Subject: kick-off, loan arms for above-elbow amputees

A regional limb-fitting service lends arms to people who wait for their own or want to try one. Each arm goes from wearer to wearer, and gets knocked about in kitchens and workshops. The service wants 100 a year of a myoelectric above-elbow arm: powered elbow, split hook.

What it must do:
- Lift 1 kg in the hook, with 6 N m at the elbow in short lifts. Swing at 125 degrees a second with the hook empty. Bend through at least 115 degrees.
- Hold 3 kg in the hook at any elbow angle, for as long as the wearer likes.
- Last an 8-hour day on one charge, with 60 full lifts of 1 kg. The clinics' chargers suit 12 V packs and give 30 mA. ISO 22523 applies, and the charger must never be connected to the skin.
- Let the forearm swing 25 degrees freely in walking.
- Let the other hand turn the upper arm 80 degrees each way, and the wrist all round. Both must stay put with 1 kg in the hook.
- Open the hook 65 mm and grip with 10 N. Wearers have a harness that pulls 45 mm at up to 45 N, on a 1.6 mm cable with a 4.8 mm ball. Hooks must interchange on the usual 1/2-20 UNF thread.
- Weigh under 2 kg, and be no wider than 85 mm at the elbow, to pass a sleeve.

Clinics must be able to change the socket, and shorten the forearm by 15 mm or more, with hand tools. Expect sweat, and light rain over the forearm cover that the fitters add.

Factory cost should stay under 4,500 euros.

We have a general machine and sheet-metal shop, welding, printers and an electronics bench. Outside suppliers do castings, mouldings, extrusions, stampings, gears, heat treatment, grinding and coatings.

# The design

**What the elbow really carries**

The hook's grip lies about 396 mm from the elbow axis, so 1 kg asks 9.81 × 0.396 = 3.9 N m. I estimate the arm's own weight at 0.18 kg of hook at 340 mm and 0.55 kg of forearm at 130 mm, or 1.3 N m. A level lift therefore needs 5.2 N m, inside the 6 N m asked for. Holding 3 kg needs 11.7 + 1.3 = 13 N m. That is twice the lifting torque, so lifting and holding become separate jobs.

**Fitting a drive into 85 mm**

| Choice | Option | Result |
|---|---|---|
| Motor place | Beside the gear | Adds the casing's 18 mm: 93 mm wide, too much |
| | **Inside the gear's cup** | 75.4 mm from latch knob to pivot screw |
| Reduction | Strain-wave gear alone | 15 A for 6 N m from this motor |
| | **Planetary stage before it** | 3.55 A |
| Holding | Motor current | About 1.5 A for 3 kg, or 1.5² × 1.4 ohm = 3.2 W of heat: a 12 V, 300 mAh pack is flat in about an hour |
| | **Roller clutch that locks by itself** | No current |
| Forearm | Cast or moulded shell | Its tool is shared by only 100 arms a year |
| | **Folded sheet frame** | No special tool; rails set the length |

The motor, planetary stage and clutch all lie inside a 43 mm flexible cup. They turn with the forearm, so the motor's wires never cross the powered joint.

**Torque and speed from 12 V**

The planetary stage has a sun of 18 teeth and a ring of 60: 1 + 60/18 = 4.33. The rigid gear is fixed to the housing while the motor turns with the output, so the 80:1 strain-wave set counts as 81. Together they give 351:1.

I take 55 mN m of drag at the wave generator and 75 % efficiency after it. The motor gives 10 mN m per ampere.

- 6 N m: (6 / (81 × 0.75) + 0.055) / 4.33 / 0.010 = 3.55 A. The motor is ordered for 3.6 A in short lifts, and its maker must rate it so.
- At the 4.2 A current limit: about 7.7 N m.
- Empty hook, forearm level, 1.76 A, 2.1 ohm for motor, battery and bridge: (12 − 1.76 × 2.1) / 0.010 / 351 = 2.37 rad/s, or about 135 degrees a second, enough for a fifth more drag than I took. The winding has 1.4 ohm; one of 11 mN m per ampere and 1.7 ohm would reach only about 120. The speed must be measured.
- With 1 kg, level: about 85 degrees a second.

**Holding without current, slipping under overload**

Four 4 mm rollers sit between a 10 mm square cam and an 18.1 mm race. Their centres lie 7.05 mm from the axis and 7 mm from it square to the flat, so the wedge angle is arccos(7/7.05), about 7 degrees. That is shallow enough to lock on steel. Opposite rollers work in pairs, one pair for each sense, so the cam's bearings feel no wedge force.

The clutch housing is not bolted down. An 80 N wave spring pinches its flange, which slips at 0.12 × 80 N × 0.027 m (both faces) × 81 = 21 N m at the elbow, before friction in the gear is counted. The drag and efficiency above make that (0.26 + 0.055) × 81 / 0.75 = 34 N m, so the 20 N m I designed the load path for is too low.

**Letting the forearm swing**

A bolt in the drive strap locks into a hub on the output shaft's 22 mm square. Drawn back 3.5 mm by its knob, it lets the forearm swing 30 degrees. A ball detent keeps it in either place.

**Two joints that only rub**

At the upper arm, three disc springs press a phenolic ring on a stainless disc with about 870 N. Friction is 0.3 × 870 × 0.0283 = 7.4 N m. The worst case is upper arm and forearm both level and at right angles, which asks 5.2 N m. With 650 N there would be only 5.5 N m, and 0.1 mm of wear would use up the margin. The stem nut sets the force: 1.8 turns from first touch press each spring from 1.6 to 1.0 mm.

At the wrist, a squeezed rubber washer gives about 1.2 N m, and a drag screw raises that to 2. A 1 kg load at the tips, 42 mm off the axis, asks 0.4 N m.

**A hook the harness can open**

The cable's ball sits in a thumb 46 mm from the pivot. A 45 degree opening takes 2 × 46 × sin 22.5° = 35 mm of cable and moves the tip, 101 mm out, by 77 mm. Rubber bands close it with about 12 N, which should need some 35 N on the cable. With 3 kg hung 110 mm from the wrist, the fixed finger sees about 58 MPa where its rubber sleeve begins and the steel is 6 mm thick.

**Materials and processes at 100 a year**

| Pieces | Material | Process, and what it asks |
|---|---|---|
| Socket | PA12 | Sintered to each wearer's scan, lacquered against sweat |
| Housing, lid | Aluminium 6061 | Milled; split across the axis so that every bore is reached |
| Motor casing and cap, clutch cover, end plate, wrist disc | Aluminium 6061 | Turned |
| Straps | Aluminium 7075 | Milled from plate |
| Output shaft, pivot, pins, side cap, knob | Stainless 303 | Turned, then milled where needed |
| Drive hub | Stainless 420 | Turned and milled, hardened to about 50 HRC, then ground where the strap turns on it |
| Latch bolt; wear disc | Stainless 420; 304 | Cut from sheet, hardened like the hub and ground; cut from sheet |
| Rotor shaft, sun, ring, carrier | 42CrMo4 | Turned; sun hobbed as a separate piece, ring broached through |
| Planets | Phosphor bronze | Hobbed |
| Cam shaft; clutch housing | O1; 100Cr6 | Hardened, then ground |
| Frame sides, plates, holder, rails | Aluminium 5052 | Laser cut and folded; holes near bends drilled afterwards |
| Hook fingers | Stainless 304 | Investment cast; joints, threads and the cable's seat are machined |
| Finger sleeve | NBR | Moulded on the finger |
| Wrist swivel | C45 | Turned, blackened |
| Electrode discs; pickup contacts; reference contact | Resin; stainless 316; silver-plated brass | Printed; turned; turned |
| Turntable lining; wrist washer; roller springs | Phenolic; NBR; stainless 304 | Cut from sheet; cut from sheet; coiled |
| Two control boards, pickup boards | FR4 | Etched, soldered |

The cost aim decides three things: the strain-wave set is bought, the frame is folded sheet, and the socket needs no mould.

**Bought parts**

The main ones are the strain-wave set, frameless brushed motor, tachometer, bearings, limit switches, connectors and a ten-cell NiMH pack of 300 mAh.

**Wires across a bending elbow**

The electrode cable comes down through the hollow 12 mm stem and crosses the elbow in a flat coil of about 2.2 turns under the pivot strap. The coil takes up both the bend and the free swing. Motor and tachometer wires leave through the hollow output shaft and lie in a bow under the drive strap, where only the free swing moves them.

The two-pole switch connects the charging socket only when the arm is off. That position also cuts the electrodes from the battery.

**Building it, and changing wearers**

The motor casing stands mouth up while planets, carrier, rollers and springs are laid in. Cup and output shaft are screwed to its other end, and the whole drive goes into the housing before the lid closes. Straps, frame, wrist and hook follow, then the socket.

To change a socket, the clinic takes the bung from the stump's cup, unplugs the lead and undoes the stem nut with an 18 mm box spanner. The end plate is glued to the socket and goes with it. Moving the rails one 19 mm hole pitch shortens the forearm.

**Check against the brief**

| Target | Verdict |
|---|---|
| 1 kg; 6 N m | To be tested: 3.55 A by calculation, of 3.6 rated |
| 125 degrees a second, empty | To be tested: about 135 by calculation, with the forearm level |
| 115 degree bend | Met: 125 between the points where the limit switches trip, 133 between the hard stops |
| Hold 3 kg | To be tested: 13 N m against 21 to 34 at slip; the turntable starts to gape at 10.7 and tips at 29 |
| Knocks in kitchens and workshops | Missed: the load path is worked out for 20 N m, and the clutch may slip only at 34 |
| 8 hours, 60 lifts | About 110 mAh for lifts and 120 for the amplifiers, of 300; to be tested |
| 12 V, 30 mA charger | Met, but an empty pack takes about 14 hours |
| Charger kept off the skin | Met by the switch |
| ISO 22523 | To be tested |
| 25 degree free swing | Met: 30 |
| Upper arm, 80 degrees each way | Met: 90 |
| Upper arm stays put | To be tested: 7.4 against 5.2 N m |
| Wrist all round, stays put | Turn met; drag of about 2 N m against 0.4 to be tested |
| Hook 65 mm, 10 N | Opening met: 77; grip of about 12 N to be tested |
| Harness 45 mm, 45 N | Travel met: 35; force to be tested |
| 1/2-20 UNF, cable and ball | Met: that thread in wrist and hook; a 1.8 mm slot for the cable, a 5 mm seat for the ball |
| Under 2 kg | Estimated 1.7; to be weighed |
| 85 mm at the elbow | Met: 75.4 |
| Socket change, 15 mm shorter | Met: hand tools, 19 mm |
| Sweat and light rain | To be tested; the open frame relies on the fitters' cover |
| 4,500 euros | Not costed: suppliers' prices and shop hours must be added up before release |

Weak spots, and what must change: 0.1 mm of wear in the turntable costs about 4 % of its friction, until the nut is reset. When the forearm is pushed up, the latch bears on only 2.7 mm of the hub's notch. At 20 N m that makes about 230 MPa, close to the yield of 303, and at 34 N m 390 MPa, so hub and bolt are of hardened 420. Friction in the strain-wave gear can raise the slip point to about 34 N m, so it must be measured. Before release, the rest of the load path must be worked out anew for that torque: the gear's cup, the flange screws, the straps and their screws, and above all the drive strap's slot, on which the bolt levers. The model still lacks this reworked load path. With 3 kg and the forearm level, 13 N m makes the turntable gape by a hair: its springs keep the whole ring pressed only up to about 870 N × 12.3 mm = 10.7 N m, and it tips at 870 N × 33.5 mm = 29 N m, which a knock can reach before the clutch slips at 34. So the turntable's springs, lining and stem must be reworked for 34 N m too. Whether the socket stays put on the stump while the hand turns the arm against 7.4 N m has to be tried.

design.py (build123d, millimetres) builds the pieces and their assembly, and ends with product, the parts list, where each made piece names the folder of its shop programs. Its other words: bodies: what moves as one, the first standing still; joins: how the copies of a body hold; joints: a tree, each at 0 in the pose drawn; after: joints that move first; holds_by: the pair that keeps a setting, or hand, or load; stops: copies that meet at the end of a range; couples: gears, screws, belts and cables; followers: pushed along until they touch; springs: their two ends; cables: drawn only; order: each copy with the way it comes from, and how far; show: about six seconds of the product at work; stands: false if it is held, hung or bolted down; mounted: what a wall, door or bench holds; beside: lies by the product; planet: wheels on a carrier; yearly: how many are made in a year; spec: the ratings, loads, sizes and flows of such a product; drives: what moves each axis; tools: tool points with their payload; unit: two parts of one bought reducer or screw. Part 1 of 4:

FILE: design.py
"""Myoelectric above-elbow prosthesis: socket, powered elbow, open forearm frame, friction wrist and split hook."""

import functools
import math

from build123d import *


# ---------------------------------------------------------------- pose and axes
ELBOW_HEIGHT = 30
UPPER_LEAN, FOREARM_RISE = 13, 28
FLEXION = 90 - UPPER_LEAN + FOREARM_RISE
ELBOW_TRAVEL = 130
OVERRUN = 1.5  # to each hard stop: room for the motor to brake
ARM_TURN = 90  # each way
WRIST_FACE, HOOK_ROLL, HOOK_OPENING = 286.5, 35, 45

# ---------------------------------------------------------------- socket and turntable (z up from the elbow axis, x forward, y toward the body)
SOCKET_ROWS = [  # height, back, front, outer side, inner side
    (41, -36, 36, -36, 36), (50, -37.5, 37.5, -37, 37), (62, -37, 36.5, -37.5, 37.5), (80, -37, 35.5, -37, 37),
    (100, -36, 35, -37, 37), (125, -37.5, 36.5, -38, 38), (150, -40, 37, -39, 39), (175, -42, 37.5, -40, 40),
    (200, -43, 37.5, -41, 41), (225, -44, 42.5, -44, 42), (250, -45.5, 47, -48, 44), (268, -47.5, 53.5, -51, 46),
    (285, -49, 60, -52, 47), (302, -49.5, 62, -50, 48), (316, -48.5, 59, -45, 48), (328, -47.5, 49, -36, 47),
    (338, -45, 35, -24, 44), (346, -42, 20, -11, 40), (352, -36, 7, 2, 35), (355, -28, -3, 12, 30)]
SOCKET_WALL = 3
TRIM_LINE = [(70, 232), (42, 238), (24, 256), (15, 290), (13, 325), (12, 365)]  # the opening for the shoulder
TRIM_TURN = 15
BRIM_R = 1.2  # of both edges of brim and windows
CUP_BOTTOM, CUP_RADIUS, CUP_HOLE = 135, 45, 28  # the seat of the stump
BUNG_SEAT_D, BUNG_SEAT, BUNG_GRIP = 33, 136.3, 3
WINDOW_D, WINDOW_AT, WINDOW_ANGLES = 28, 200, (45, 135)  # the pickups lie in these, on biceps and triceps
RIVET_D, RIVET_PITCH, RIVET_PAIRS = 3.3, 14, [(232, 42), (232, 138), (160, 50)]  # height and angle: front and back strap of the harness, and the hook cable's retainer
LEAD_GROOVE_Y, LEAD_GROOVE_W, LEAD_GROOVE_DEEP, LEAD_GROOVE_TOP, LEAD_SLOT_AT, LEAD_SLOT = 10, 2, 1.5, 262, 112, (18, 6.5)
CONNECTOR_D, CONNECTOR_HALF, CONNECTOR_AT = 6, 14, (2, 6, 90)
TOP_FACE, RING_D, RING_TOP = 37, 72, 41
PLATE_SPIGOT, PLATE_FLOOR, PLATE_TOP = 66, 44, 50
GLUE_GROOVE, GLUE_GROOVE_DEEP = (44, 47), 0.8  # in plate and socket, so that the epoxy keys them together
LINING_OUT, LINING_IN, LINING_T, WEAR_T = 67, 46, 1, 0.8
STEM_D, STEM_PITCH, STEM_BORE, STEM_THREAD_FROM, STEM_TOP = 12, 1, 6.5, 46, 66.5
THRUST_T, RACE_T, DISC_SPRING, DISC_SPRING_H, DISC_SPRINGS = 1.5, 1, (12.2, 25, 0.9), 1, 3  # DIN 2093 B 25, 1.6 high when free
TURN_PIN_R, TURN_PIN_L = 19, 9
STOP_PIN_D, STOP_PIN_OUT, STOP_PIN_HOLE, STOP_PIN_L, STOP_GROOVE = 6, 3, 5, 4.5, 6.6
PRESS, SMALL_PRESS = 0.02, 0.012  # interference of press fits from 6 across, and of those to 3 in steel
STOP_PIN_SHANK, STOP_PIN_LEAD = STOP_PIN_HOLE + 0.03, STOP_PIN_HOLE + 0.4

# ---------------------------------------------------------------- elbow housing (z along the elbow axis, away from the body; y up)
BARREL_R, HALF, SPLIT = 30, 27, -15
NECK_ROWS = [(0, -30, 30, 55.4, 4.5), (10, -31.5, 30.3, 55.6, 6), (20, -34, 30.6, 57, 12), (28, -35.2, 32, 62, 23), (33, -35.5, 33.8, 67.5, 31), (TOP_FACE, -35.7, 35.7, 71.2, 35.4)]  # height, back, front, width, corner
HUB_ROOM, HUB_ROOM_TOP = 28.5, 21
CAVITY_D, CAVITY_END, LID_FLOOR, SHOULDER_D = 44.4, 22, -23, 29.6
LID_RELIEF_D, LID_RELIEF, LID_ROOM_D = 44, -21, 34
LID_FACE = SPLIT - 0.1  # the screws clamp the circular spline before the halves meet
HOUSING_SCREW_R, HOUSING_SCREWS, HOUSING_SCREW_SEAT, HOUSING_SCREW_FLOOR = 24.7, 6, -24, -6
STOP_PIN_R = 21.5
LID_DOWEL_AT, LID_DOWEL_D, LID_DOWEL_L = (-22, 27), 3, 8
COVER_HOLES, COVER_HOLE_D, COVER_HOLE_FLOOR = [(-16, 26), (27, 12.5)], 2.2, 20
CABLE_D, CROSS_HOLE_AT, CROSS_HOLE_D = 1.6, 31.5, 4  # clear of the gear
CHANNEL_X, CHANNEL_W, CHANNEL_FLOOR = -6.4, 2.5, -25
GROMMET_GRIP = 1.14  # a free grommet's diameter over that of its hole
COIL_IN, COIL_OUT, COIL_ROOM, COIL_DEEP = 11.1, 15.3, (20.4, 34.4), 2  # the cable crosses the elbow in a flat coil round the pivot
TRIP_STUD_D, TRIP_STUD_L = 2.5, 5

WAVE_RATIO = 80
SPLINE_D, SPLINE_FROM, SPLINE_TO = 55, -20.5, -13.5
CUP_D, CUP_BORE, CUP_BOSS_D, CUP_BOTTOM_AT, PILOT_D, PILOT_PLAY = 43, 42.4, 37, 17.6, 23, 0.02
OUTPUT_BEARING = (25, 32, 4)
ROTOR_BEARING = (4, 8, 3)
CAM_BEARING = (5, 8, 2.5)
OUTPUT_SEAT, ROTOR_SEAT, CAM_SEAT = OUTPUT_BEARING[1] - 0.02, ROTOR_BEARING[1] - 0.01, CAM_BEARING[1] - 0.01  # N7
FLANGE_D, FLANGE_FROM, FLANGE_TO, FLANGE_SCREW_R, FLANGE_SCREWS = 40, 19.4, 21.5, 16.5, 6
SQUARE, SQUARE_ROUND, SQUARE_FROM, SHAFT_END = 22, 24.7, 26, 32.8
TACH_D, TACH_FROM, TACH_TO, TACH_SLOT_W, TACH_SLOT_FLOOR = 13, 16, 24, 1, 14
WIRE_ANGLE, WIRE_R, WIRE_SLOT = -45, 9.3, 4
CASING_D, CASING_MOUTH, STATOR_D, STATOR_FROM, STATOR_TO, BRUSH_D, CASING_FLOOR = 41, -0.4, 32, 1.3, 9.3, 27, 12.3
COVER_SCREW_R, COVER_SCREWS, COVER_SCREW_FLOOR, STATOR_SCREW_ANGLE = 18, 4, 9, 45
MODULE, SUN_TEETH, PLANET_TEETH, RING_TEETH, BACKLASH = 0.4, 18, 21, 60, 0.04
PLANETS, PLANET_R = 3, MODULE * (SUN_TEETH + PLANET_TEETH) / 2
GEAR_FROM, GEAR_W, PLANET_PIN_D = -6.8, 3.5, 2.5
CAP_BEARING_AT, CAP_FACE, RING_FROM, RING_TO, RING_PILOT, RING_FACE = -2.4, -1.4, -9.3, -3, 29, -11
CARRIER_D, CARRIER_FROM, CARRIER_TO, LUG_END, LUG_R, LUG_FLAT, LUG_RELEASE, LUG_SEAT = 22, -9.1, -7.1, -12.9, 8.8, 5.4, 3.1, 3.9
CAM_SQUARE, CAM_FROM, CAM_TURN, ROLLER_D, STUB_D = 10, -13.3, 15, 4, 3
ROLLER_SPRING_D, ROLLER_SPRING_WIRE, ROLLER_SPRING_FREE, ROLLER_SPRING_R = 2.4, 0.2, 3.8, 6.7
RACE_D, RACE_FLOOR, CLUTCH_D, CLUTCH_FLANGE_D, CLUTCH_FLANGE_AT, CLUTCH_END, COVER_END = 18.1, -13.6, 22, 30, -10.8, -19.3, -13
RACE_CORNER, CAM_FLAT, CLIP_AT, CAM_END = 0.55, 2.1, -22.45, -23.6
END_PLAY = 0.1  # of rotor, stator and cam shaft
PIVOT_D, PIVOT_FLANGE, BUSH_D, BUSH_L, BUSH_FLANGE = 12, 16, 14, 6, 20

# ---------------------------------------------------------------- straps and side cap (x along the forearm, y up, z away from the body)
HUB_R, STRAP_IN, STRAP_OUT, STRAP_TOP, STRAP_BOTTOM, STRAP_END, STRAP_EDGE = 27.5, 27.5, 33, 0, -24.5, 82, 1.5
STRAP_TOE, STRAP_TOE_T = 3, 2
STRAP_SCREWS = [(44.5, -5.5), (54, -18), (76, -5.5), (76, -18)]
STOP_GROOVE_FLOOR = STRAP_IN + 3
CAP_D, CAP_T, CAP_AT, CAP_SCREW_R, CAP_SCREW_ANGLE = 51, 2, 33.1, 8.5, 15
KEY_ANGLE, KEY_W, KEY_T, KNOB_AT, KEY_SLOT_FROM, KEY_SLOT_W = -18, 4, 2.5, 36.5, 30, 7
KNOB_D, KNOB_H = 6.5, 7.5
BOLT_W, BOLT_TO, BOLT_TRAVEL, FREE_SWING = 5, 25.5, 3.5, 30
DRIVE_HUB_D, HUB_LIP_D, HUB_LIP = 33, 34.6, (27.3, 28.3)
KNOB_SHANK, DETENT_D, DETENT_L, DETENT_BALL, DETENT_OUT = 4.5, 3, 4, 2.4, 0.7
WIRE_GROOVE_AT, WIRE_GROOVE_END = -19, 33

# ---------------------------------------------------------------- forearm frame (x along the forearm, y toward the body, z up)
SHEET, SHEET_R = 1.5, 1.5
FRAME_BACK, FRAME_FRONT, FRAME_BOTTOM = 36, 187, -30.5
POST_LOW, POST_MID, POST_TOP, BOARD_T = 6, 10, 9, 1.6
FRAME_TOP = (POST_LOW + POST_MID + POST_TOP + 2 * BOARD_T + 3 * SHEET) / 2
FLANGE_EDGE, TOP_FLANGE_FROM, LOW_FLANGE_FROM, FLOOR_FROM, FLOOR_TO, FLOOR_EDGE = 6.5, 119.5, 156.5, 45, 123, 11
FLANGE_HEEL, FLANGE_TIP = 126, (121, 13)  # the inner side's top flange ends in a point
SLANT_FROM, SLANT_TO = (150, -17.7), (130, -27.4)
FLANGE_HOLES, FLANGE_HOLE_Y, FLANGE_HOLE_D = (136.5, 162), 15.5, 12
SIGHT_HOLES, SIGHT_HOLE_D, SMALL_HOLE = [(177, 6.4), (177, -6.4)], 9.5, (135.5, 5.5)
PLUG_AT, PLUG_SCREW_PITCH, TOGGLE_AT = (156, 0), 20.5, (137.5, -15)
TOGGLE_D, TOGGLE_PITCH, TOGGLE_BUSH, TOGGLE_BODY = 6, 0.75, 8.8, 10  # the switch is screwed in flush and locked by a nut inside
TOGGLE_POLES, TOGGLE_LUGS = 4.8, 4.7
POSTS = [(124.5, -21), (181, -21), (181, 21), (124.5, 21)]
STUD_X, STUD_Y, WALL_STUDS, FOOT_SCREW_X = (56, 86), 15, [(52, -5), (52, 5)], 104
BATTERY_FROM, BATTERY_TO, BATTERY_W, BATTERY_H, HOLDER_T, HOLDER_WALL_FROM = 41, 95, 41, 20, 1, 67
BATTERY_EDGE, LIP_ANGLE = 3, 45
DECK_FROM, DECK_TO, DECK_W = 100, 186, 48
DRIVER_FROM, LEG_AT = 104, 111.5
RAIL_T, RAIL_R, RAIL_W, WEB_W, RAIL_FROM, LOW_RAIL_FROM, WEB_AT, TAB_END = 2.5, 3, 34, 31, 147.5, 166, 276.5, 4.5
RAIL_PITCH, RAIL_HOLE_D, RAIL_SMALL_D, RAIL_SMALL_Y, RAIL_FIRST, CORNER_HOLE_W = 19, 13, 4, 12.7, 152, 8
SWITCH_ANGLE, SWITCH_R, EAR_Y = -35, 33, -11.2
SWITCH_W, SWITCH_H, SWITCH_L, SWITCH_HOLE_PITCH, PLUNGER_OUT, PLUNGER_STROKE = 5.8, 6.5, 12.8, 6.5, 2.5, 2.2
WALL_SETTING = 0.4  # each way in the end wall's slots, to set the limit switches

# ---------------------------------------------------------------- wrist (z along the forearm from the wrist face)
WRIST_D, WRIST_T = 44, 10
WASHER_IN, WASHER_OUT, WASHER_T = 21, 24.4, 2.5  # squeezed by a fifth, it fills four fifths of its room
SWIVEL_NOSE, SWIVEL_FLANGE, SWIVEL_TAIL, SWIVEL_END, FLANGE_SEAT, WASHER_ROOM = 16, 25, 20, -17, -6, 2
TOMMY_W, TOMMY_FLOOR = 4.2, -13.7  # a 4 bar, laid between the rails, holds the swivel while the hook is screwed to 5 Nm
WRIST_SCREW_Y, WRIST_SCREW_Z = 12, 9.3
DRAG_SCREW_AT, DRAG_SCREW_ANGLE = -4, 12
STUD_D, STUD_PITCH, STUD_L = 12.7, 1.27, 15.5  # 1/2-20 UNF, the standard thread of terminal devices

# ---------------------------------------------------------------- hook (x from the wrist face, y the way it opens, z along its pivot)
HOOK_SHOULDER, HOOK_BASE_D, FORK_FROM, FORK_TO, FORK_W, FORK_GAP, FORK_R = 2, 17, 7.3, 26.5, 15, 6, 9
HOOK_PIVOT, HOOK_PIN_D, HOOK_PIN_THREAD, HOOK_BUSH_D, TONGUE_R, SLOT_R = 16.5, 6, 4, 8, 7.5, 2.1
ROOT_OFFSET, ROOT_D, BAND_FROM, BAND_TO, BAND_T, COLLAR_AT, COLLAR_FRONT, COLLAR_R = 8, 7.6, 32.5, 46.5, 1.4, 48, 50, 9.5
CANT = 55
MOVING_ROWS = [(62, 4.3, 3.8), (74, 3.9, 4), (86, 3, 3.9), (97, 2, 3.8), (106, 1.2, 3.7), (112, 2, 3.6), (116.5, 5.5, 3.6), (119.5, 11, 3.5),
               (121, 18, 3.4), (121, 26, 3.3), (119, 33.5, 3.1), (116.3, 39, 2.8), (114.3, 42, 2.3)]  # along, up, radius
FIXED_ROWS = [(56, -4.9, 3.8), (62, -5.7, 3.8), (68, -7.6, 3.9), (74, -10.2, 3.9), (80, -13, 3.9), (89, -15.3, 3.9), (97, -14, 4), (105, -10, 4.2),
              (112, -4.5, 4), (117, 2.5, 3.6), (119.8, 10.5, 3.4), (120.8, 18, 3.3), (120.8, 26, 3.3), (118.8, 33.5, 3.1), (116.2, 39, 2.8), (114.3, 42, 2.3)]
FINGER_CLOSE, FINGER_TIP_X = 3.3, 121
SLEEVE_FROM, SLEEVE_T = 2, 0.9
TEETH = [((99, -12.5), (100.3, -4), 3.8, 1.6), ((108, -7.5), (107.5, -3), 3, 1.4)]  # root, tip, their radii
THUMB_ROWS = [(24, 8, 4.5, 2.9), (27, 14.5, 3.6, 3), (31, 21, 3.2, 3.1), (34, 29, 3.2, 3.1), (35.8, 36, 3.7, 3.4), (36.3, 41.5, 3.6, 3.4), (36.4, 44.5, 2.4, 2.3)]  # x, y, half length, half width
HORN_AT, HORN_L, HORN_D, CABLE_SLOT_AT, CABLE_SLOT_W = (36, 35.8), 14.5, (6.8, 5), 40.5, 1.8  # the slot takes a 1/16 inch control cable
BALL_CUP_D, BALL_CUP_FLOOR = 5, 36.4  # for the cable's 3/16 inch ball terminal

# ---------------------------------------------------------------- electrodes (on the plane in which they are laid out)
DISC_D, DISC_T, PICKUP_HALF, PICKUP_BOARD, PICKUP_BOARD_T, CONTACT_PITCH = 23, 6, 4.5, 19, 0.8, 11.5
PICKUP_ROOM_D, JUNCTION_ROOM_D, ROOF_T, FILL_HOLE_D, FILL_HOLES = 18, 15, 1.2, 1.5, (60, 120)
JUNCTION_AT, LAYOUT_TURN, LAYOUT_TILT = (-165, 24, 305), 8.5, 73.5
PICKUP_AT, PICKUP_TURN, REFERENCE_AT = [(-45.5, 42.5), (-2.5, -129)], (-40, 171), (18.5, -102.5)
LEAD_UPPER = [(8, 6), (14, 12), (17, 23), (14, 32), (5, 35), (-7, 32), (-16, 24), (-23, 17), (-28, 10), (-34, 4), (-45, -1), (-55, 1), (-59, 8), (-58, 18), (-55, 27)]
LEAD_LOWER = [(-11, -6), (-20, -12), (-32, -25), (-39, -37), (-41, -50), (-39, -63), (-34, -72), (-26, -78), (-17, -83), (-11, -91), (-5, -102), (-1, -111)]
LEAD_REFERENCE = [(-8, -9), (-15, -18), (-25, -30), (-31, -42), (-33, -53), (-30, -61), (-19, -70), (-7, -80), (8, -88)]

LOW = (Align.CENTER, Align.CENTER, Align.MIN)
HIGH = (Align.CENTER, Align.CENTER, Align.MAX)


# ================================================================ helpers
def polar(r, angle):
    return r * math.cos(math.radians(angle)), r * math.sin(math.radians(angle))


def circle_of(r, count, first=0):
    return [polar(r, first + 360 / count * k) for k in range(count)]


def corners(profile):
    """(radius, z) corners of a profile given as (diameter, z) or (diameter, z, chamfer)."""
    points, out = [Vector(p[0] / 2, p[1]) for p in profile], []
    for k, (row, p) in enumerate(zip(profile, points)):
        near = (points[k - 1], points[(k + 1) % len(points)])
        out += [p + (q - p).normalized() * row[2] for q in near] if len(row) > 2 else [p]
    return [(p.X, p.Y) for p in out]


def half_section(profile):
    return Face(Wire.make_polygon([(r, 0, z) for r, z in corners(profile)]))


def bore(d, z0, z1, at=((0, 0),)):
    """Cuts round holes from z0 to z1."""
    with Locations(*[(x, y, min(z0, z1)) for x, y in at]):
        Cylinder(d / 2, abs(z1 - z0), align=LOW, mode=Mode.SUBTRACT)


def countersink(d, z, at, up=1):
    with Locations(*[Location((x, y, z), (0 if up > 0 else 180, 0, 0)) for x, y in at]):
        Cone(0, d / 2, d / 2, align=HIGH, mode=Mode.SUBTRACT)


def bend(plane, a, b, angle, t=SHEET, r=SHEET_R):
    """Adds a bend at the edge a to b of a panel that lies on plane, to the right of that edge; gives the plane of the flange, whose x runs from a to b."""
    a, b, up = plane.from_local_coords(a), plane.from_local_coords(b), plane.z_dir
    axis = Axis(a + up * (t + r if angle > 0 else -r), (b - a) * math.copysign(1, angle))
    revolve(Face(Wire.make_polygon([a, b, b + up * t, a + up * t])), axis, abs(angle))
    spin = Axis((0, 0, 0), axis.direction)
    return Plane(axis.position + (a - axis.position).rotate(spin, abs(angle)), b - a, up.rotate(spin, abs(angle)))


def tooth_flanks(teeth, tip, root, thicker):
    """One tooth of a spur gear as points (radius, angle), from root to tip."""
    pitch = MODULE * teeth / 2
    base = pitch * math.cos(math.radians(20))
    involute = lambda r: math.sqrt(r * r / base / base - 1) - math.acos(base / r)
    start = max(base, root)
    half = (math.pi * MODULE / 2 + thicker) / 2 / pitch + involute(pitch)
    flank = [(r, math.degrees(half - involute(r))) for r in (start + (tip - start) * k / 3 for k in range(4))]
    return [(root, flank[0][1])] * (root < base) + flank


def gear_points(teeth, tip, root, thicker):
    flank = tooth_flanks(teeth, tip, root, thicker)
    return [polar(r, 360 / teeth * k + a) for k in range(teeth) for r, a in [*((r, -a) for r, a in flank), *flank[::-1]]]


def spur_outline(teeth):
    return gear_points(teeth, MODULE * (teeth / 2 + 1), MODULE * (teeth / 2 - 1.25), -BACKLASH)


def ring_outline():
    return gear_points(RING_TEETH, MODULE * (RING_TEETH / 2 + 1.25), MODULE * (RING_TEETH / 2 - 0.85), BACKLASH)


def stop_slot(r, first, last):
    """The arc of a groove whose round ends meet a stop pin at the two angles."""
    lost = math.degrees((STOP_GROOVE - STOP_PIN_D) / 2 / r)
    return Edge.make_circle(r, start_angle=first + lost, end_angle=last - lost)


# ================================================================ socket and turntable
def socket_body(wall=0.0):
    """The outer form, or the room that lies a wall's thickness inside it."""
    sections = []
    for k, (z, x0, x1, y0, y1) in enumerate(SOCKET_ROWS):
        a, b = SOCKET_ROWS[max(k - 1, 0)], SOCKET_ROWS[min(k + 1, len(SOCKET_ROWS) - 1)]
        lean = [(q - p) / (b[0] - a[0]) for p, q in zip(a[1:], b[1:])]
        x0, x1, y0, y1 = (v + way * wall * min(math.hypot(1, s), 2.6) for v, s, way in zip((x0, x1, y0, y1), lean, (1, -1, 1, -1)))
        z += bool(wall) * (-1 if k == 0 else 0.5 if k == len(SOCKET_ROWS) - 1 else 0)
        plane = Plane(((x0 + x1) / 2, (y0 + y1) / 2, z), (0, 1, 0), (0, 0, 1))
        points = [plane.from_local_coords(((y1 - y0) / 2 * c, (x1 - x0) / 2 * s)) for c, s in circle_of(1, 16)]
        sections.append(Wire([Edge.make_spline(points, periodic=True, parameters=list(range(17)))]))
    return Solid.make_loft(sections)


def on_wall(z, angle):
    """A plane on the socket's axis that looks out through its wall."""
    return Plane((0, 0, z), (0, 0, 1), (*polar(1, angle), 0))


def make_socket():
    with BuildPart() as room:
        add(socket_body(SOCKET_WALL))
        with BuildSketch(Plane.XZ):
            with Locations((0, CUP_BOTTOM + CUP_RADIUS)):
                Circle(CUP_RADIUS + SOCKET_WALL)
                Circle(CUP_RADIUS, mode=Mode.SUBTRACT)
            with Locations((BUNG_SEAT_D / 2, CUP_BOTTOM + CUP_RADIUS - 5)):
                Rectangle(60, 60, align=(Align.MIN, Align.MAX), mode=Mode.INTERSECT)
            with Locations((CUP_HOLE / 2, BUNG_SEAT)):
                Rectangle(6, BUNG_GRIP, align=(Align.MIN, Align.MAX))
        revolve(axis=Axis.Z, mode=Mode.SUBTRACT)
        with Locations((0, 0, RING_TOP - 2)):
            Cylinder(RING_D / 2 + 4, PLATE_TOP - RING_TOP + 4, align=LOW, mode=Mode.SUBTRACT)
    with BuildPart() as groove:
        with Locations((0, LEAD_GROOVE_Y, LEAD_SLOT_AT)):
            Box(60, LEAD_GROOVE_W, LEAD_GROOVE_TOP - LEAD_SLOT_AT, align=(Align.MAX, Align.CENTER, Align.MIN))
        add(socket_body(LEAD_GROOVE_DEEP), mode=Mode.SUBTRACT)
    with BuildPart() as part:
        add(socket_body())
        add(room.part, mode=Mode.SUBTRACT)
        bore(PLATE_SPIGOT + 0.4, RING_TOP - 1, PLATE_TOP + 4)
        bore(PLATE_SPIGOT + 0.4 + 2 * GLUE_GROOVE_DEEP, *GLUE_GROOVE)
        countersink(PLATE_SPIGOT + 2, RING_TOP, [(0, 0)], -1)
        with BuildSketch(Plane.YZ.rotated((0, 0, TRIM_TURN))):
            with BuildLine():
                Spline(*TRIM_LINE)
                Polyline(TRIM_LINE[-1], (TRIM_LINE[0][0], TRIM_LINE[-1][1]), TRIM_LINE[0])
            make_face()
        extrude(amount=90, both=True, mode=Mode.SUBTRACT)
        with Locations(*[on_wall(WINDOW_AT, a) for a in WINDOW_ANGLES]):
            bore(WINDOW_D, 25, 60)
        cut = [edge for face in part.faces() if face.geom_type != GeomType.BSPLINE and face.center().Z > WINDOW_AT - WINDOW_D for edge in face.edges()]
        fillet([edge for skin in part.faces().filter_by(GeomType.BSPLINE) for edge in skin.edges() if edge in cut], BRIM_R)
        with Locations(*[on_wall(z, a) for z, a in RIVET_PAIRS]):
            bore(RIVET_D, 32, 60, [(k * RIVET_PITCH / 2, 0) for k in (-1, 1)])
        add(groove.part, mode=Mode.SUBTRACT)
        with BuildSketch(Plane.YZ):
            with Locations((LEAD_GROOVE_Y, LEAD_SLOT_AT)):
                SlotOverall(*LEAD_SLOT, rotation=90)
        extrude(amount=-60, mode=Mode.SUBTRACT)
    return part.part


PLATE_UNDER, LINING_AT = TOP_FACE + 0.3, TOP_FACE + WEAR_T
PLATE_SEAT, GLUE_GROOVE_D = LINING_AT + LINING_T, PLATE_SPIGOT - 2 * GLUE_GROOVE_DEEP
END_PLATE = [(STEM_D + 0.1, PLATE_SEAT, 0.5), (LINING_OUT + 0.6, PLATE_SEAT), (LINING_OUT + 0.6, PLATE_UNDER), (RING_D, PLATE_UNDER, 0.3), (RING_D, RING_TOP, 0.3), (PLATE_SPIGOT, RING_TOP),
             (PLATE_SPIGOT, GLUE_GROOVE[0]), (GLUE_GROOVE_D, GLUE_GROOVE[0]), (GLUE_GROOVE_D, GLUE_GROOVE[1]), (PLATE_SPIGOT, GLUE_GROOVE[1]), (PLATE_SPIGOT, PLATE_TOP, 0.8),
             (PLATE_SPIGOT - 6, PLATE_TOP, 0.3), (PLATE_SPIGOT - 6, PLATE_FLOOR), (STEM_D + 0.1, PLATE_FLOOR, 0.3)]
TURN_GROOVE_FLOOR = LINING_AT + STOP_PIN_OUT + 0.4
SPRINGS_AT = PLATE_FLOOR + THRUST_T + RACE_T


def make_end_plate():
    with BuildPart() as part:
        revolve(half_section(END_PLATE), Axis.Z)
        with BuildSketch(Plane.XY.offset(TOP_FACE)):
            SlotArc(stop_slot(TURN_PIN_R, 180 - ARM_TURN, 180 + ARM_TURN), STOP_GROOVE)
        extrude(amount=TURN_GROOVE_FLOOR - TOP_FACE, mode=Mode.SUBTRACT)
    return part.part


def washer(inside, outside, t):
    with BuildPart() as part:
        with BuildSketch():
            Circle(outside / 2)
            Circle(inside / 2, mode=Mode.SUBTRACT)
        extrude(amount=t)
    return part.part


def make_turntable_lining():
    return washer(LINING_IN, LINING_OUT, LINING_T)


def make_wear_disc():
    """The lining's running face: it bridges the housing's seam, and the turn pin holds it."""
    with BuildPart() as part:
        add(washer(STEM_D + 1, LINING_OUT, WEAR_T))
        bore(STOP_PIN_HOLE + 0.2, 0, WEAR_T, [(-TURN_PIN_R, 0)])
    return part.part


def pin_profile(shank):
    """A stop pin is pressed in up to its head."""
    return [(0, -shank), (STOP_PIN_SHANK, -shank, 0.4), (STOP_PIN_SHANK, 0), (STOP_PIN_D, 0), (STOP_PIN_D, STOP_PIN_OUT, 0.3), (0, STOP_PIN_OUT)]


def make_stop_pin():
    return turned(pin_profile(STOP_PIN_L))


def make_turn_pin():
    return turned(pin_profile(TURN_PIN_L))


# ================================================================ elbow housing
def strap_room():
    """Where the housing is milled flat for a strap to swing."""
    with BuildSketch() as sketch:
        Circle(HUB_ROOM)
        Polygon((-40, -40), (45, -40), (45, HUB_ROOM_TOP + 16), (HUB_ROOM_TOP - 4, HUB_ROOM_TOP), (2 - HUB_ROOM_TOP, HUB_ROOM_TOP), (-40, HUB_ROOM_TOP - 6), align=None)
    return sketch.sketch


@functools.cache
def housing_form():
    """Barrel and neck in one, with a flat for each strap."""
    with BuildPart() as part:
        for height, back, front, width, corner in NECK_ROWS:
            with BuildSketch(Plane.XZ.offset(-height)):
                with Locations(((back + front) / 2, 0)):
                    RectangleRounded(front - back, width, corner)
        loft()
        with BuildSketch(Plane.XZ):
            RectangleRounded(2 * BARREL_R, *NECK_ROWS[0][3:])
            split(bisect_by=Plane.YZ)
        revolve(axis=Axis((0, 0, 0), (0, 0, -1)), revolution_arc=180)
        for side in (1, -1):
            extrude(Plane.XY.offset(side * HALF) * strap_room(), 12, dir=(0, 0, side), mode=Mode.SUBTRACT)
    return part.part


CHANNEL = [(0, CROSS_HOLE_AT), (CHANNEL_X, STOP_PIN_R + 3.5), (CHANNEL_X, STOP_PIN_R - 6), (-COIL_IN - 0.4, 7), (-COIL_IN - 0.4, -1)]


def channel_line():
    """The way of the electrode cable down the lid's outer face, between stop pin and screw, to the inner end of its coil."""
    with BuildLine() as line:
        FilletPolyline(*CHANNEL, radius=6)
    return Wire(line.edges())


HOUSING_SCREW_AT = circle_of(HOUSING_SCREW_R, HOUSING_SCREWS)
HOUSING_BORE = [(0, SPLIT - 1), (SPLINE_D + 0.8, SPLIT - 1), (SPLINE_D + 0.8, SPLIT), (SPLINE_D, SPLIT + 0.4), (SPLINE_D, SPLINE_TO), (CAVITY_D, SPLINE_TO), (CAVITY_D, CAVITY_END),
                (OUTPUT_SEAT, CAVITY_END, 0.3), (OUTPUT_SEAT, SQUARE_FROM), (SHOULDER_D, SQUARE_FROM), (SHOULDER_D, HALF + 1), (0, HALF + 1)]
STEM = [(0, TOP_FACE - 1), (STEM_D, TOP_FACE - 1), (STEM_D, STEM_TOP, 0.8), (0, STEM_TOP)]
STEM_BORE_FLOOR, TURN_PIN_FLOOR = CROSS_HOLE_AT - 2.5, LINING_AT - TURN_PIN_L - 1
SWITCH_Z = [-EAR_Y + SHEET + SWITCH_W / 2, -EAR_Y - SWITCH_W / 2]
TRIP_ANGLES = (SWITCH_ANGLE - 90 + ELBOW_TRAVEL + OVERRUN, SWITCH_ANGLE - 90 - OVERRUN)  # fully bent, straight
TRIP_STUDS = [Plane((*polar(BARREL_R, a), z), z_dir=(*polar(1, a), 0)) for a, z in zip(TRIP_ANGLES, SWITCH_Z)]
UPRIGHT = Plane((0, 0, 0), (1, 0, 0), (0, 1, 0))


def make_housing():
    with BuildPart() as part:
        add(housing_form())
        split(bisect_by=Plane.XY.offset(SPLIT))
        revolve(UPRIGHT * half_section(STEM), Axis.Y)
        revolve(half_section(HOUSING_BORE), Axis.Z, mode=Mode.SUBTRACT)
        bore(2.5, SPLIT, HOUSING_SCREW_FLOOR, HOUSING_SCREW_AT)
        bore(STOP_PIN_HOLE, CAVITY_END - 1.5, HALF, [(0, STOP_PIN_R)])
        countersink(STOP_PIN_LEAD, HALF, [(0, STOP_PIN_R)])
        bore(LID_DOWEL_D - SMALL_PRESS, SPLIT, SPLIT + LID_DOWEL_L / 2 + 1, [LID_DOWEL_AT])
        countersink(LID_DOWEL_D + 0.6, SPLIT, [LID_DOWEL_AT], -1)
        bore(COVER_HOLE_D, COVER_HOLE_FLOOR, HALF + 5, COVER_HOLES)
        bore(CROSS_HOLE_D, SPLIT, 0, [(0, CROSS_HOLE_AT)])
        with Locations(UPRIGHT):
            bore(STEM_BORE, STEM_BORE_FLOOR, STEM_TOP)
            countersink(STEM_BORE + 1.5, STEM_TOP, [(0, 0)])
            bore(STOP_PIN_HOLE, TURN_PIN_FLOOR, TOP_FACE, [(-TURN_PIN_R, 0)])
            countersink(STOP_PIN_LEAD, TOP_FACE, [(-TURN_PIN_R, 0)])
        with Locations(*TRIP_STUDS):
            bore(TRIP_STUD_D, -TRIP_STUD_L - 4, 1)
            bore(5, 0, 2)
    return part.part


LID_BORE = [(0, SPLIT), (SPLINE_D + 0.8, SPLIT), (SPLINE_D + 0.8, LID_FACE), (SPLINE_D, LID_FACE - 0.4), (SPLINE_D, SPLINE_FROM), (LID_RELIEF_D, SPLINE_FROM), (LID_RELIEF_D, LID_RELIEF),
            (LID_ROOM_D, LID_RELIEF), (LID_ROOM_D, LID_FLOOR), (PIVOT_FLANGE + 0.4, LID_FLOOR), (PIVOT_FLANGE + 0.4, LID_FLOOR - 1), (PIVOT_D, LID_FLOOR - 1, 0.3), (PIVOT_D, -HALF - 1), (0, -HALF - 1)]


def make_housing_lid():
    with BuildPart() as part:
        add(housing_form())
        split(bisect_by=Plane.XY.offset(LID_FACE), keep=Keep.BOTTOM)
        revolve(half_section(LID_BORE), Axis.Z, mode=Mode.SUBTRACT)
        bore(2.9, -HALF, SPLIT, HOUSING_SCREW_AT)
        bore(5, -HALF - 1, HOUSING_SCREW_SEAT, HOUSING_SCREW_AT)
        bore(STOP_PIN_HOLE, -HALF, SPLINE_FROM, [(0, STOP_PIN_R)])
        countersink(STOP_PIN_LEAD, -HALF, [(0, STOP_PIN_R)], -1)
        bore(LID_DOWEL_D + 0.02, SPLIT - LID_DOWEL_L / 2 - 1.5, SPLIT, [LID_DOWEL_AT])
        countersink(LID_DOWEL_D + 0.6, LID_FACE, [LID_DOWEL_AT])
        bore(CROSS_HOLE_D, -RING_D / 2, SPLIT, [(0, CROSS_HOLE_AT)])
        with BuildSketch(Plane.XY.offset(CHANNEL_FLOOR)):
            SlotArc(channel_line(), CHANNEL_W)
        extrude(amount=-RING_D / 2 - CHANNEL_FLOOR, mode=Mode.SUBTRACT)
    return part.part


PIVOT_END, PIVOT_SEAT, PIVOT_JOURNAL = -STRAP_OUT - 0.1, PIVOT_D + 0.04, PIVOT_D - 0.04
PIVOT_INSERT = [(7, LID_FLOOR), (PIVOT_FLANGE, LID_FLOOR, 0.2), (PIVOT_FLANGE, LID_FLOOR - 1), (PIVOT_SEAT, LID_FLOOR - 1), (PIVOT_SEAT, -HALF + 0.3), (PIVOT_JOURNAL, -HALF),
                (PIVOT_JOURNAL, PIVOT_END, 0.4), (5, PIVOT_END), (5, LID_FLOOR - 1)]


def turned(profile):
    with BuildPart() as part:
        revolve(half_section(profile), Axis.Z)
    return part.part


def make_pivot_insert():
    return turned(PIVOT_INSERT)


# ================================================================ drive: motor casing, planetary stage, roller clutch, output shaft
FLANGE_SCREW_AT = circle_of(FLANGE_SCREW_R, FLANGE_SCREWS, 15)
COVER_SCREW_AT = circle_of(COVER_SCREW_R, COVER_SCREWS)
CAP_SCREW_AT = circle_of(CAP_SCREW_R, 3, CAP_SCREW_ANGLE)
OUTPUT_SHAFT = [(TACH_D + 0.1, TACH_FROM, 0.3), (PILOT_D - PILOT_PLAY, TACH_FROM, 0.3), (PILOT_D - PILOT_PLAY, FLANGE_FROM), (FLANGE_D, FLANGE_FROM, 0.2), (FLANGE_D, FLANGE_TO, 0.2), (27, FLANGE_TO),
                (27, CAVITY_END), (OUTPUT_BEARING[0], CAVITY_END), (OUTPUT_BEARING[0], SQUARE_FROM), (SQUARE_ROUND, SQUARE_FROM + 0.3), (SQUARE_ROUND, SHAFT_END, 0.4), (8, SHAFT_END, 0.3), (8, TACH_TO),
                (TACH_D + 0.1, TACH_TO)]


def make_output_shaft():
    with BuildPart() as part:
        revolve(half_section(OUTPUT_SHAFT), Axis.Z)
        with BuildSketch(Plane.XY.offset(SQUARE_FROM)):
            Circle(FLANGE_D / 2)
            Rectangle(SQUARE - 0.04, SQUARE - 0.04, rotation=KEY_ANGLE, mode=Mode.SUBTRACT)
        extrude(amount=SHAFT_END - SQUARE_FROM, mode=Mode.SUBTRACT)
        with BuildSketch(Plane.XY.offset(TACH_FROM)):
            SlotCenterPoint(polar(WIRE_R / 2, WIRE_ANGLE), polar(WIRE_R, WIRE_ANGLE), WIRE_SLOT)
        extrude(amount=SHAFT_END - TACH_FROM, mode=Mode.SUBTRACT)
        with BuildSketch(Plane.XY.offset(SQUARE_FROM + 0.5)):
            SlotCenterPoint(polar(WIRE_R + 2, WIRE_ANGLE), polar(WIRE_R + 4, WIRE_ANGLE), WIRE_SLOT)
        extrude(amount=SHAFT_END - SQUARE_FROM, mode=Mode.SUBTRACT)
        bore(2.9, FLANGE_FROM, FLANGE_TO, FLANGE_SCREW_AT)
        countersink(5.6, FLANGE_TO, FLANGE_SCREW_AT)
        bore(2.5, SHAFT_END - 6, SHAFT_END, CAP_SCREW_AT)
    return part.part


STATOR_SCREW = Plane((*polar(STATOR_D / 2, STATOR_SCREW_ANGLE), (STATOR_FROM + STATOR_TO) / 2), z_dir=(*polar(1, STATOR_SCREW_ANGLE), 0))
MOTOR_CASING = [(6.8, TACH_FROM), (PILOT_D, TACH_FROM), (PILOT_D, CUP_BOTTOM_AT, 0.3), (CUP_BOSS_D + 1, CUP_BOTTOM_AT), (CASING_D, CUP_BOTTOM_AT - 1.5), (CASING_D, CASING_MOUTH, 0.3),
                (STATOR_D, CASING_MOUTH, 0.3), (STATOR_D, STATOR_TO), (BRUSH_D, STATOR_TO, 0.3), (BRUSH_D, CASING_FLOOR), (ROTOR_SEAT, CASING_FLOOR, 0.3),
                (ROTOR_SEAT, CASING_FLOOR + ROTOR_BEARING[2]), (6.8, CASING_FLOOR + ROTOR_BEARING[2])]


def make_motor_casing():
    with BuildPart() as part:
        revolve(half_section(MOTOR_CASING), Axis.Z)
        bore(2.5, CUP_BOTTOM_AT - 5.5, CUP_BOTTOM_AT, FLANGE_SCREW_AT)
        bore(2, CASING_MOUTH, COVER_SCREW_FLOOR, COVER_SCREW_AT)
        with Locations(STATOR_SCREW):
            bore(2.5, -1, 6)
        bore(WIRE_SLOT, CASING_FLOOR, CUP_BOTTOM_AT, [polar(WIRE_R, WIRE_ANGLE)])
    return part.part


CAP_BEARING_TO = CAP_BEARING_AT + ROTOR_BEARING[2]
MOTOR_CAP = [(6.8, RING_TO), (RING_PILOT - PILOT_PLAY, RING_TO, 0.3), (RING_PILOT - PILOT_PLAY, CAP_FACE), (CASING_D, CAP_FACE, 0.2), (CASING_D, CASING_MOUTH, 0.2), (STATOR_D - PILOT_PLAY, CASING_MOUTH),
             (STATOR_D - PILOT_PLAY, STATOR_FROM - END_PLAY, 0.3), (BRUSH_D, STATOR_FROM - END_PLAY), (BRUSH_D, CAP_BEARING_TO), (ROTOR_SEAT, CAP_BEARING_TO, 0.3), (ROTOR_SEAT, CAP_BEARING_AT), (6.8, CAP_BEARING_AT)]


def make_motor_cap():
    with BuildPart() as part:
        revolve(half_section(MOTOR_CAP), Axis.Z)
        bore(2.2, CAP_FACE, CASING_MOUTH, COVER_SCREW_AT)
    return part.part


SUN_BORE, ROTOR_BORE, COUPLER_D = 3, 5, 2
ROTOR_SHAFT = [(0, GEAR_FROM), (SUN_BORE + SMALL_PRESS, GEAR_FROM, 0.3), (SUN_BORE + SMALL_PRESS, GEAR_FROM + GEAR_W), (ROTOR_BEARING[0], GEAR_FROM + GEAR_W, 0.2), (ROTOR_BEARING[0], CAP_BEARING_TO),
               (ROTOR_BORE, CAP_BEARING_TO, 0.15), (ROTOR_BORE, CASING_FLOOR - END_PLAY, 0.15), (ROTOR_BEARING[0], CASING_FLOOR - END_PLAY), (ROTOR_BEARING[0], TACH_FROM - 0.5, 0.3), (COUPLER_D, TACH_FROM - 0.5),
               (COUPLER_D, TACH_FROM - 5), (0, TACH_FROM - 5.6)]


def make_rotor_shaft():
    """The slot in its tail drives the tachometer's cross pin."""
    with BuildPart() as part:
        revolve(half_section(ROTOR_SHAFT), Axis.Z)
        with Locations((0, 0, TACH_SLOT_FLOOR)):
            Box(ROTOR_BORE, TACH_SLOT_W, TACH_FROM - TACH_SLOT_FLOOR, align=LOW, mode=Mode.SUBTRACT)
    return part.part


def spur_gear(teeth, hole):
    with BuildPart() as part:
        with BuildSketch():
            Polygon(*spur_outline(teeth), align=None)
            Circle(hole / 2, mode=Mode.SUBTRACT)
        extrude(amount=GEAR_W)
        countersink(hole + 0.5, GEAR_W, [(0, 0)])
    return part.part


PLANET_BORE = PLANET_PIN_D + 0.05


def make_sun_gear():
    return spur_gear(SUN_TEETH, SUN_BORE)


def make_planet_gear():
    return spur_gear(PLANET_TEETH, PLANET_BORE)


RING_BLANK = [(23, RING_FROM), (CLUTCH_FLANGE_D, RING_FROM), (CLUTCH_FLANGE_D, RING_FACE, 0.2), (CASING_D, RING_FACE, 0.2), (CASING_D, CAP_FACE, 0.2), (RING_PILOT, CAP_FACE, 0.3),
              (RING_PILOT, RING_TO), (23, RING_TO)]


def make_ring_gear():
    with BuildPart() as part:
        revolve(half_section(RING_BLANK), Axis.Z)
        with BuildSketch(Plane.XY.offset(RING_FACE)):
            Polygon(*ring_outline(), align=None)
        extrude(amount=CAP_FACE - RING_FACE, mode=Mode.SUBTRACT)
        bore(2.2, RING_FACE, CAP_FACE, COVER_SCREW_AT)
    return part.part


PLANET_AT, PIN_HOLE_FLOOR = circle_of(PLANET_R, PLANETS), CARRIER_FROM - 1
CARRIER_BLANK = [(0, LUG_END), (2 * LUG_R, LUG_END, 0.3), (2 * LUG_R, CARRIER_FROM), (CARRIER_D, CARRIER_FROM, 0.2), (CARRIER_D, CARRIER_TO), (0, CARRIER_TO)]


ROLLER_R = (CAM_SQUARE + ROLLER_D) / 2
ROLLER_ASIDE = math.sqrt(((RACE_D - ROLLER_D) / 2) ** 2 - ROLLER_R ** 2)
ROLLER_SPRING_L = LUG_SEAT + ROLLER_ASIDE - ROLLER_D / 2
CAM_FLATS = [(CAM_TURN + 90 * k, (-1) ** k) for k in range(4)]  # angle, and the way its roller wedges: two opposite rollers hold each way, so that the bearings feel no wedge force


def lug_room():
    """The room for the cam, and a gap for each roller between the face that frees it and the seat of its spring."""
    with BuildSketch() as sketch:
        RectangleRounded(2 * LUG_FLAT, 2 * LUG_FLAT, 1.6, rotation=CAM_TURN)
        for angle, side in CAM_FLATS:
            with Locations(Rot(0, 0, angle) * Pos(CARRIER_D / 2 - 2, side * (LUG_RELEASE - LUG_SEAT) / 2)):
                Rectangle(CARRIER_D / 2, LUG_RELEASE + LUG_SEAT)
    return sketch.sketch


def make_carrier():
    with BuildPart() as part:
        revolve(half_section(CARRIER_BLANK), Axis.Z)
        extrude(Plane.XY.offset(LUG_END) * lug_room(), CARRIER_FROM - LUG_END, mode=Mode.SUBTRACT)
        bore(PLANET_PIN_D - SMALL_PRESS, PIN_HOLE_FLOOR, CARRIER_TO, PLANET_AT)
        bore(STUB_D - SMALL_PRESS, CARRIER_FROM, CARRIER_TO)
    return part.part


def make_roller_spring():
    return washer(ROLLER_SPRING_D - 2 * ROLLER_SPRING_WIRE, ROLLER_SPRING_D, ROLLER_SPRING_L)


CAM_ROUND, CLIP_D = 13.6, 4
CAM_SHAFT = [(0, CAM_END), (CAM_BEARING[0], CAM_END, 0.2), (CAM_BEARING[0], CLIP_AT), (CLIP_D, CLIP_AT), (CLIP_D, CLIP_AT + 0.75), (CAM_BEARING[0], CLIP_AT + 0.75), (CAM_BEARING[0], RACE_FLOOR),
             (6, RACE_FLOOR), (6, CAM_FROM), (CAM_ROUND, CAM_FROM), (CAM_ROUND, RING_FROM), (STUB_D + 0.1, RING_FROM, 0.3), (STUB_D + 0.1, CAM_FROM + 0.7), (0, CAM_FROM - 0.2)]


def make_cam_shaft():
    with BuildPart() as part:
        revolve(half_section(CAM_SHAFT), Axis.Z)
        with BuildSketch(Plane.XY.offset(CAM_FROM)):
            Circle(CAM_ROUND)
            Rectangle(CAM_SQUARE, CAM_SQUARE, mode=Mode.SUBTRACT)
        extrude(amount=RING_FROM - CAM_FROM, mode=Mode.SUBTRACT)
        with Locations((CAM_FLAT + 1, 0, CLUTCH_END)):
            Box(2, 6, CLUTCH_END - CAM_END, align=HIGH, mode=Mode.SUBTRACT)
    return part.part


CAM_BEARING_AT = (RACE_FLOOR - CAM_BEARING[2], CLUTCH_END)
CLUTCH_HOUSING = [(CAM_SEAT, CLUTCH_END, 0.3), (12, CLUTCH_END, 0.3), (12, RACE_FLOOR - 1.8, 0.5), (CLUTCH_D, RACE_FLOOR - 1.8, 0.4), (CLUTCH_D, CLUTCH_FLANGE_AT, 0.4), (CLUTCH_FLANGE_D - PILOT_PLAY, CLUTCH_FLANGE_AT, 0.2),
                  (CLUTCH_FLANGE_D - PILOT_PLAY, RING_FROM, 0.2), (RACE_D, RING_FROM, 0.3), (RACE_D, RACE_FLOOR, RACE_CORNER), (CAM_SEAT, RACE_FLOOR, 0.3), (CAM_SEAT, CAM_BEARING_AT[0]), (7, CAM_BEARING_AT[0]),
                  (7, CLUTCH_END + CAM_BEARING[2]), (CAM_SEAT, CLUTCH_END + CAM_BEARING[2])]


def make_clutch_housing():
    return turned(CLUTCH_HOUSING)


SLIP_SPRING_T = 0.6

CLUTCH_COVER = [(CLUTCH_D + 0.2, COVER_END, 0.2), (CASING_D, COVER_END), (CASING_D, RING_FACE, 0.2), (CLUTCH_FLANGE_D + 0.2, RING_FACE, 0.2), (CLUTCH_FLANGE_D + 0.2, CLUTCH_FLANGE_AT - SLIP_SPRING_T),
                (CLUTCH_D + 0.2, CLUTCH_FLANGE_AT - SLIP_SPRING_T, 0.3)]


def make_clutch_cover():
    with BuildPart() as part:
        revolve(half_section(CLUTCH_COVER), Axis.Z)
        bore(2.2, COVER_END, RING_FACE, COVER_SCREW_AT)
        countersink(4.5, COVER_END, COVER_SCREW_AT, -1)
    return part.part


# ================================================================ straps, side cap and free-swing latch
def strap_outline():
    with BuildSketch() as sketch:
        Circle(HUB_R)
        with Locations((0, STRAP_BOTTOM)):
            Rectangle(STRAP_END, STRAP_TOP - STRAP_BOTTOM, align=Align.MIN)
        fillet(sketch.vertices().filter_by(lambda v: 5 < v.X < HUB_R + 1), 5)
        fillet(sketch.vertices().group_by(Axis.X)[-1], 2)
    return sketch.sketch


def wire_pocket():
    """The motor's wires lie here in a bow, which the free swing draws out."""
    with BuildSketch() as sketch:
        Polygon((0, 0), (2, STRAP_BOTTOM + 1.7), (WIRE_GROOVE_END - 9, STRAP_BOTTOM + 1.7), (WIRE_GROOVE_END + 2, WIRE_GROOVE_AT - 2.2), (WIRE_GROOVE_END + 2, WIRE_GROOVE_AT + 2.2),
                (WIRE_GROOVE_END - 11, WIRE_GROOVE_AT + 3), align=None)
        fillet(sketch.vertices(), 1.6)
    return sketch.sketch


def coil_room():
    """The room of the electrode cable's coil, and its way out."""
    with BuildSketch() as sketch:
        Circle(COIL_ROOM[1] / 2)
        Circle(COIL_ROOM[0] / 2, mode=Mode.SUBTRACT)
        SlotCenterPoint((WIRE_GROOVE_END / 2, -COIL_OUT), (WIRE_GROOVE_END, -COIL_OUT), 3.6)
    return sketch.sketch


def elbow_slot():
    return stop_slot(STOP_PIN_R, 180 - ELBOW_TRAVEL - OVERRUN, 180 + OVERRUN)


def strap_toe():
    with BuildSketch() as sketch:
        with Locations((STRAP_END + STRAP_TOE, STRAP_BOTTOM)):
            RectangleRounded(4 * STRAP_TOE, STRAP_TOP - STRAP_BOTTOM, 1.5, align=(Align.MAX, Align.MIN))
    return sketch.sketch


def strap(side):
    """What both straps share; side 1 lies away from the body."""
    with BuildPart() as part:
        extrude(Plane.XY.offset(side * STRAP_IN) * strap_outline(), STRAP_OUT - STRAP_IN, dir=(0, 0, side))
        fillet(part.edges().group_by(Axis.Z)[-1 if side > 0 else 0], STRAP_EDGE)
        extrude(Plane.XY.offset(side * STRAP_IN) * strap_toe(), STRAP_TOE_T, dir=(0, 0, side))
        with BuildSketch(Plane.XY.offset(side * STRAP_IN)):
            SlotArc(elbow_slot(), STOP_GROOVE)
        extrude(amount=side * (STOP_GROOVE_FLOOR - STRAP_IN), mode=Mode.SUBTRACT)
        bore(4.5, side * STRAP_IN, side * STRAP_OUT, STRAP_SCREWS)
        countersink(8.6, side * STRAP_OUT, STRAP_SCREWS, side)
    return part.part


KEY_FLOOR, KEY_FRAME = STRAP_OUT - KEY_T, Plane.XY.rotated((0, 0, KEY_ANGLE))
BUSH_SEAT, BUSH_FLOOR = BUSH_D - PRESS, -HALF - 1.05
HUB_BOSS_D, HUB_JOURNAL, HUB_CORE, HUB_LEAD, SWING_R = 27.6, DRIVE_HUB_D - 0.05, 20, SQUARE_ROUND + 0.9, SQUARE / 2 + BOLT_TRAVEL - 0.3
DRIVE_HUB = [(HUB_CORE, SQUARE_FROM + (HUB_LEAD - HUB_CORE) / 4), (HUB_LEAD, SQUARE_FROM), (HUB_BOSS_D, SQUARE_FROM), (HUB_BOSS_D, HUB_LIP[0]), (HUB_LIP_D, HUB_LIP[0], 0.2), (HUB_LIP_D, HUB_LIP[1], 0.2),
             (HUB_JOURNAL, HUB_LIP[1]), (HUB_JOURNAL, CAP_AT, 0.4), (HUB_CORE, CAP_AT)]
HUB_LIP_ROOM, HUB_LIP_FLOOR = HUB_LIP_D + 0.3, HUB_LIP[1] + 0.05
KNOB_FOOT = 0.1 - KEY_T
DETENT_CENTRE = STRAP_OUT + KNOB_FOOT + DETENT_BALL / 2 - DETENT_OUT
DIMPLES, DIMPLE_D = [polar(KNOB_AT + out, KEY_ANGLE) for out in (0, BOLT_TRAVEL)], 2 * (DETENT_BALL / math.sqrt(2) + KEY_FLOOR - DETENT_CENTRE)


def hub_square():
    with BuildSketch() as sketch:
        Rectangle(SQUARE, SQUARE, rotation=KEY_ANGLE)
        Circle(SQUARE_ROUND / 2 + 0.3, mode=Mode.INTERSECT)
        fillet(sketch.vertices(), 2.5)
    return sketch.sketch


def hub_notch():
    """The notch in which the bolt locks, and the sector in which its drawn-back tip swings."""
    last = Pos(SWING_R + 4, BOLT_W / 2).position.rotate(Axis.Z, FREE_SWING)
    with BuildSketch(KEY_FRAME) as sketch:
        Polygon((0, 0), (SWING_R + 6, 0), (last.X, last.Y), polar(BOLT_W / 2, 90 + FREE_SWING), align=None)
        Circle(SWING_R, mode=Mode.SUBTRACT)
        with Locations((SQUARE / 2 - 3, 0)):
            Rectangle(SWING_R - 2, BOLT_W, align=(Align.MIN, Align.CENTER))
    return sketch.sketch


def make_drive_hub():
    """Sits on the output shaft's square; the drive strap turns on it while the bolt is drawn back."""
    with BuildPart() as part:
        revolve(half_section(DRIVE_HUB), Axis.Z)
        extrude(Plane.XY.offset(SQUARE_FROM) * hub_square(), CAP_AT - SQUARE_FROM, mode=Mode.SUBTRACT)
        with BuildSketch(Plane.XY.offset(SQUARE_FROM)):
            SlotCenterPoint(polar(SWING_R, WIRE_ANGLE), polar(HUB_LIP_D / 2 + 2, WIRE_ANGLE), WIRE_SLOT)
        extrude(amount=STOP_GROOVE_FLOOR - SQUARE_FROM, mode=Mode.SUBTRACT)
        extrude(Plane.XY.offset(KEY_FLOOR) * hub_notch(), CAP_AT - KEY_FLOOR, mode=Mode.SUBTRACT)
    return part.part


def key_slot():
    end = KNOB_AT + BOLT_TRAVEL + (KNOB_D - KEY_SLOT_W) / 2
    with BuildSketch(KEY_FRAME) as sketch:
        SlotCenterPoint(((SQUARE / 2 + KEY_SLOT_FROM) / 2, 0), (KEY_SLOT_FROM, 0), BOLT_W)
        SlotCenterPoint(((KEY_SLOT_FROM + end) / 2, 0), (end, 0), KEY_SLOT_W)
    return sketch.sketch


def make_drive_strap():
    with BuildPart() as part:
        add(strap(1))
        bore(DRIVE_HUB_D, STRAP_IN, STRAP_OUT)
        bore(HUB_LIP_ROOM, STRAP_IN, HUB_LIP_FLOOR)
        countersink(DRIVE_HUB_D + 0.6, HUB_LIP_FLOOR, [(0, 0)], -1)
        extrude(Plane.XY.offset(STRAP_IN) * wire_pocket(), STOP_GROOVE_FLOOR - STRAP_IN, mode=Mode.SUBTRACT)
        extrude(Plane.XY.offset(KEY_FLOOR) * key_slot(), KEY_T, mode=Mode.SUBTRACT)
        countersink(DIMPLE_D, KEY_FLOOR, DIMPLES)
    return part.part


def make_pivot_strap():
    with BuildPart() as part:
        add(strap(-1))
        bore(BUSH_SEAT, -STRAP_OUT, -STRAP_IN)
        bore(COIL_ROOM[0] + 1, BUSH_FLOOR, -STRAP_IN)
        countersink(BUSH_SEAT + 0.6, BUSH_FLOOR, [(0, 0)])
        extrude(Plane.XY.offset(-STRAP_IN) * coil_room(), -COIL_DEEP, mode=Mode.SUBTRACT)
    return part.part


SIDE_CAP = [(0, 0), (CAP_D, 0), (CAP_D, CAP_T - 1, 0.2), (CAP_D / 2, CAP_T), (0, CAP_T)]


def make_side_cap():
    with BuildPart() as part:
        revolve(half_section(SIDE_CAP), Axis.Z)
        bore(2.9, 0, CAP_T, CAP_SCREW_AT)
        countersink(5, CAP_T, CAP_SCREW_AT)
    return part.part
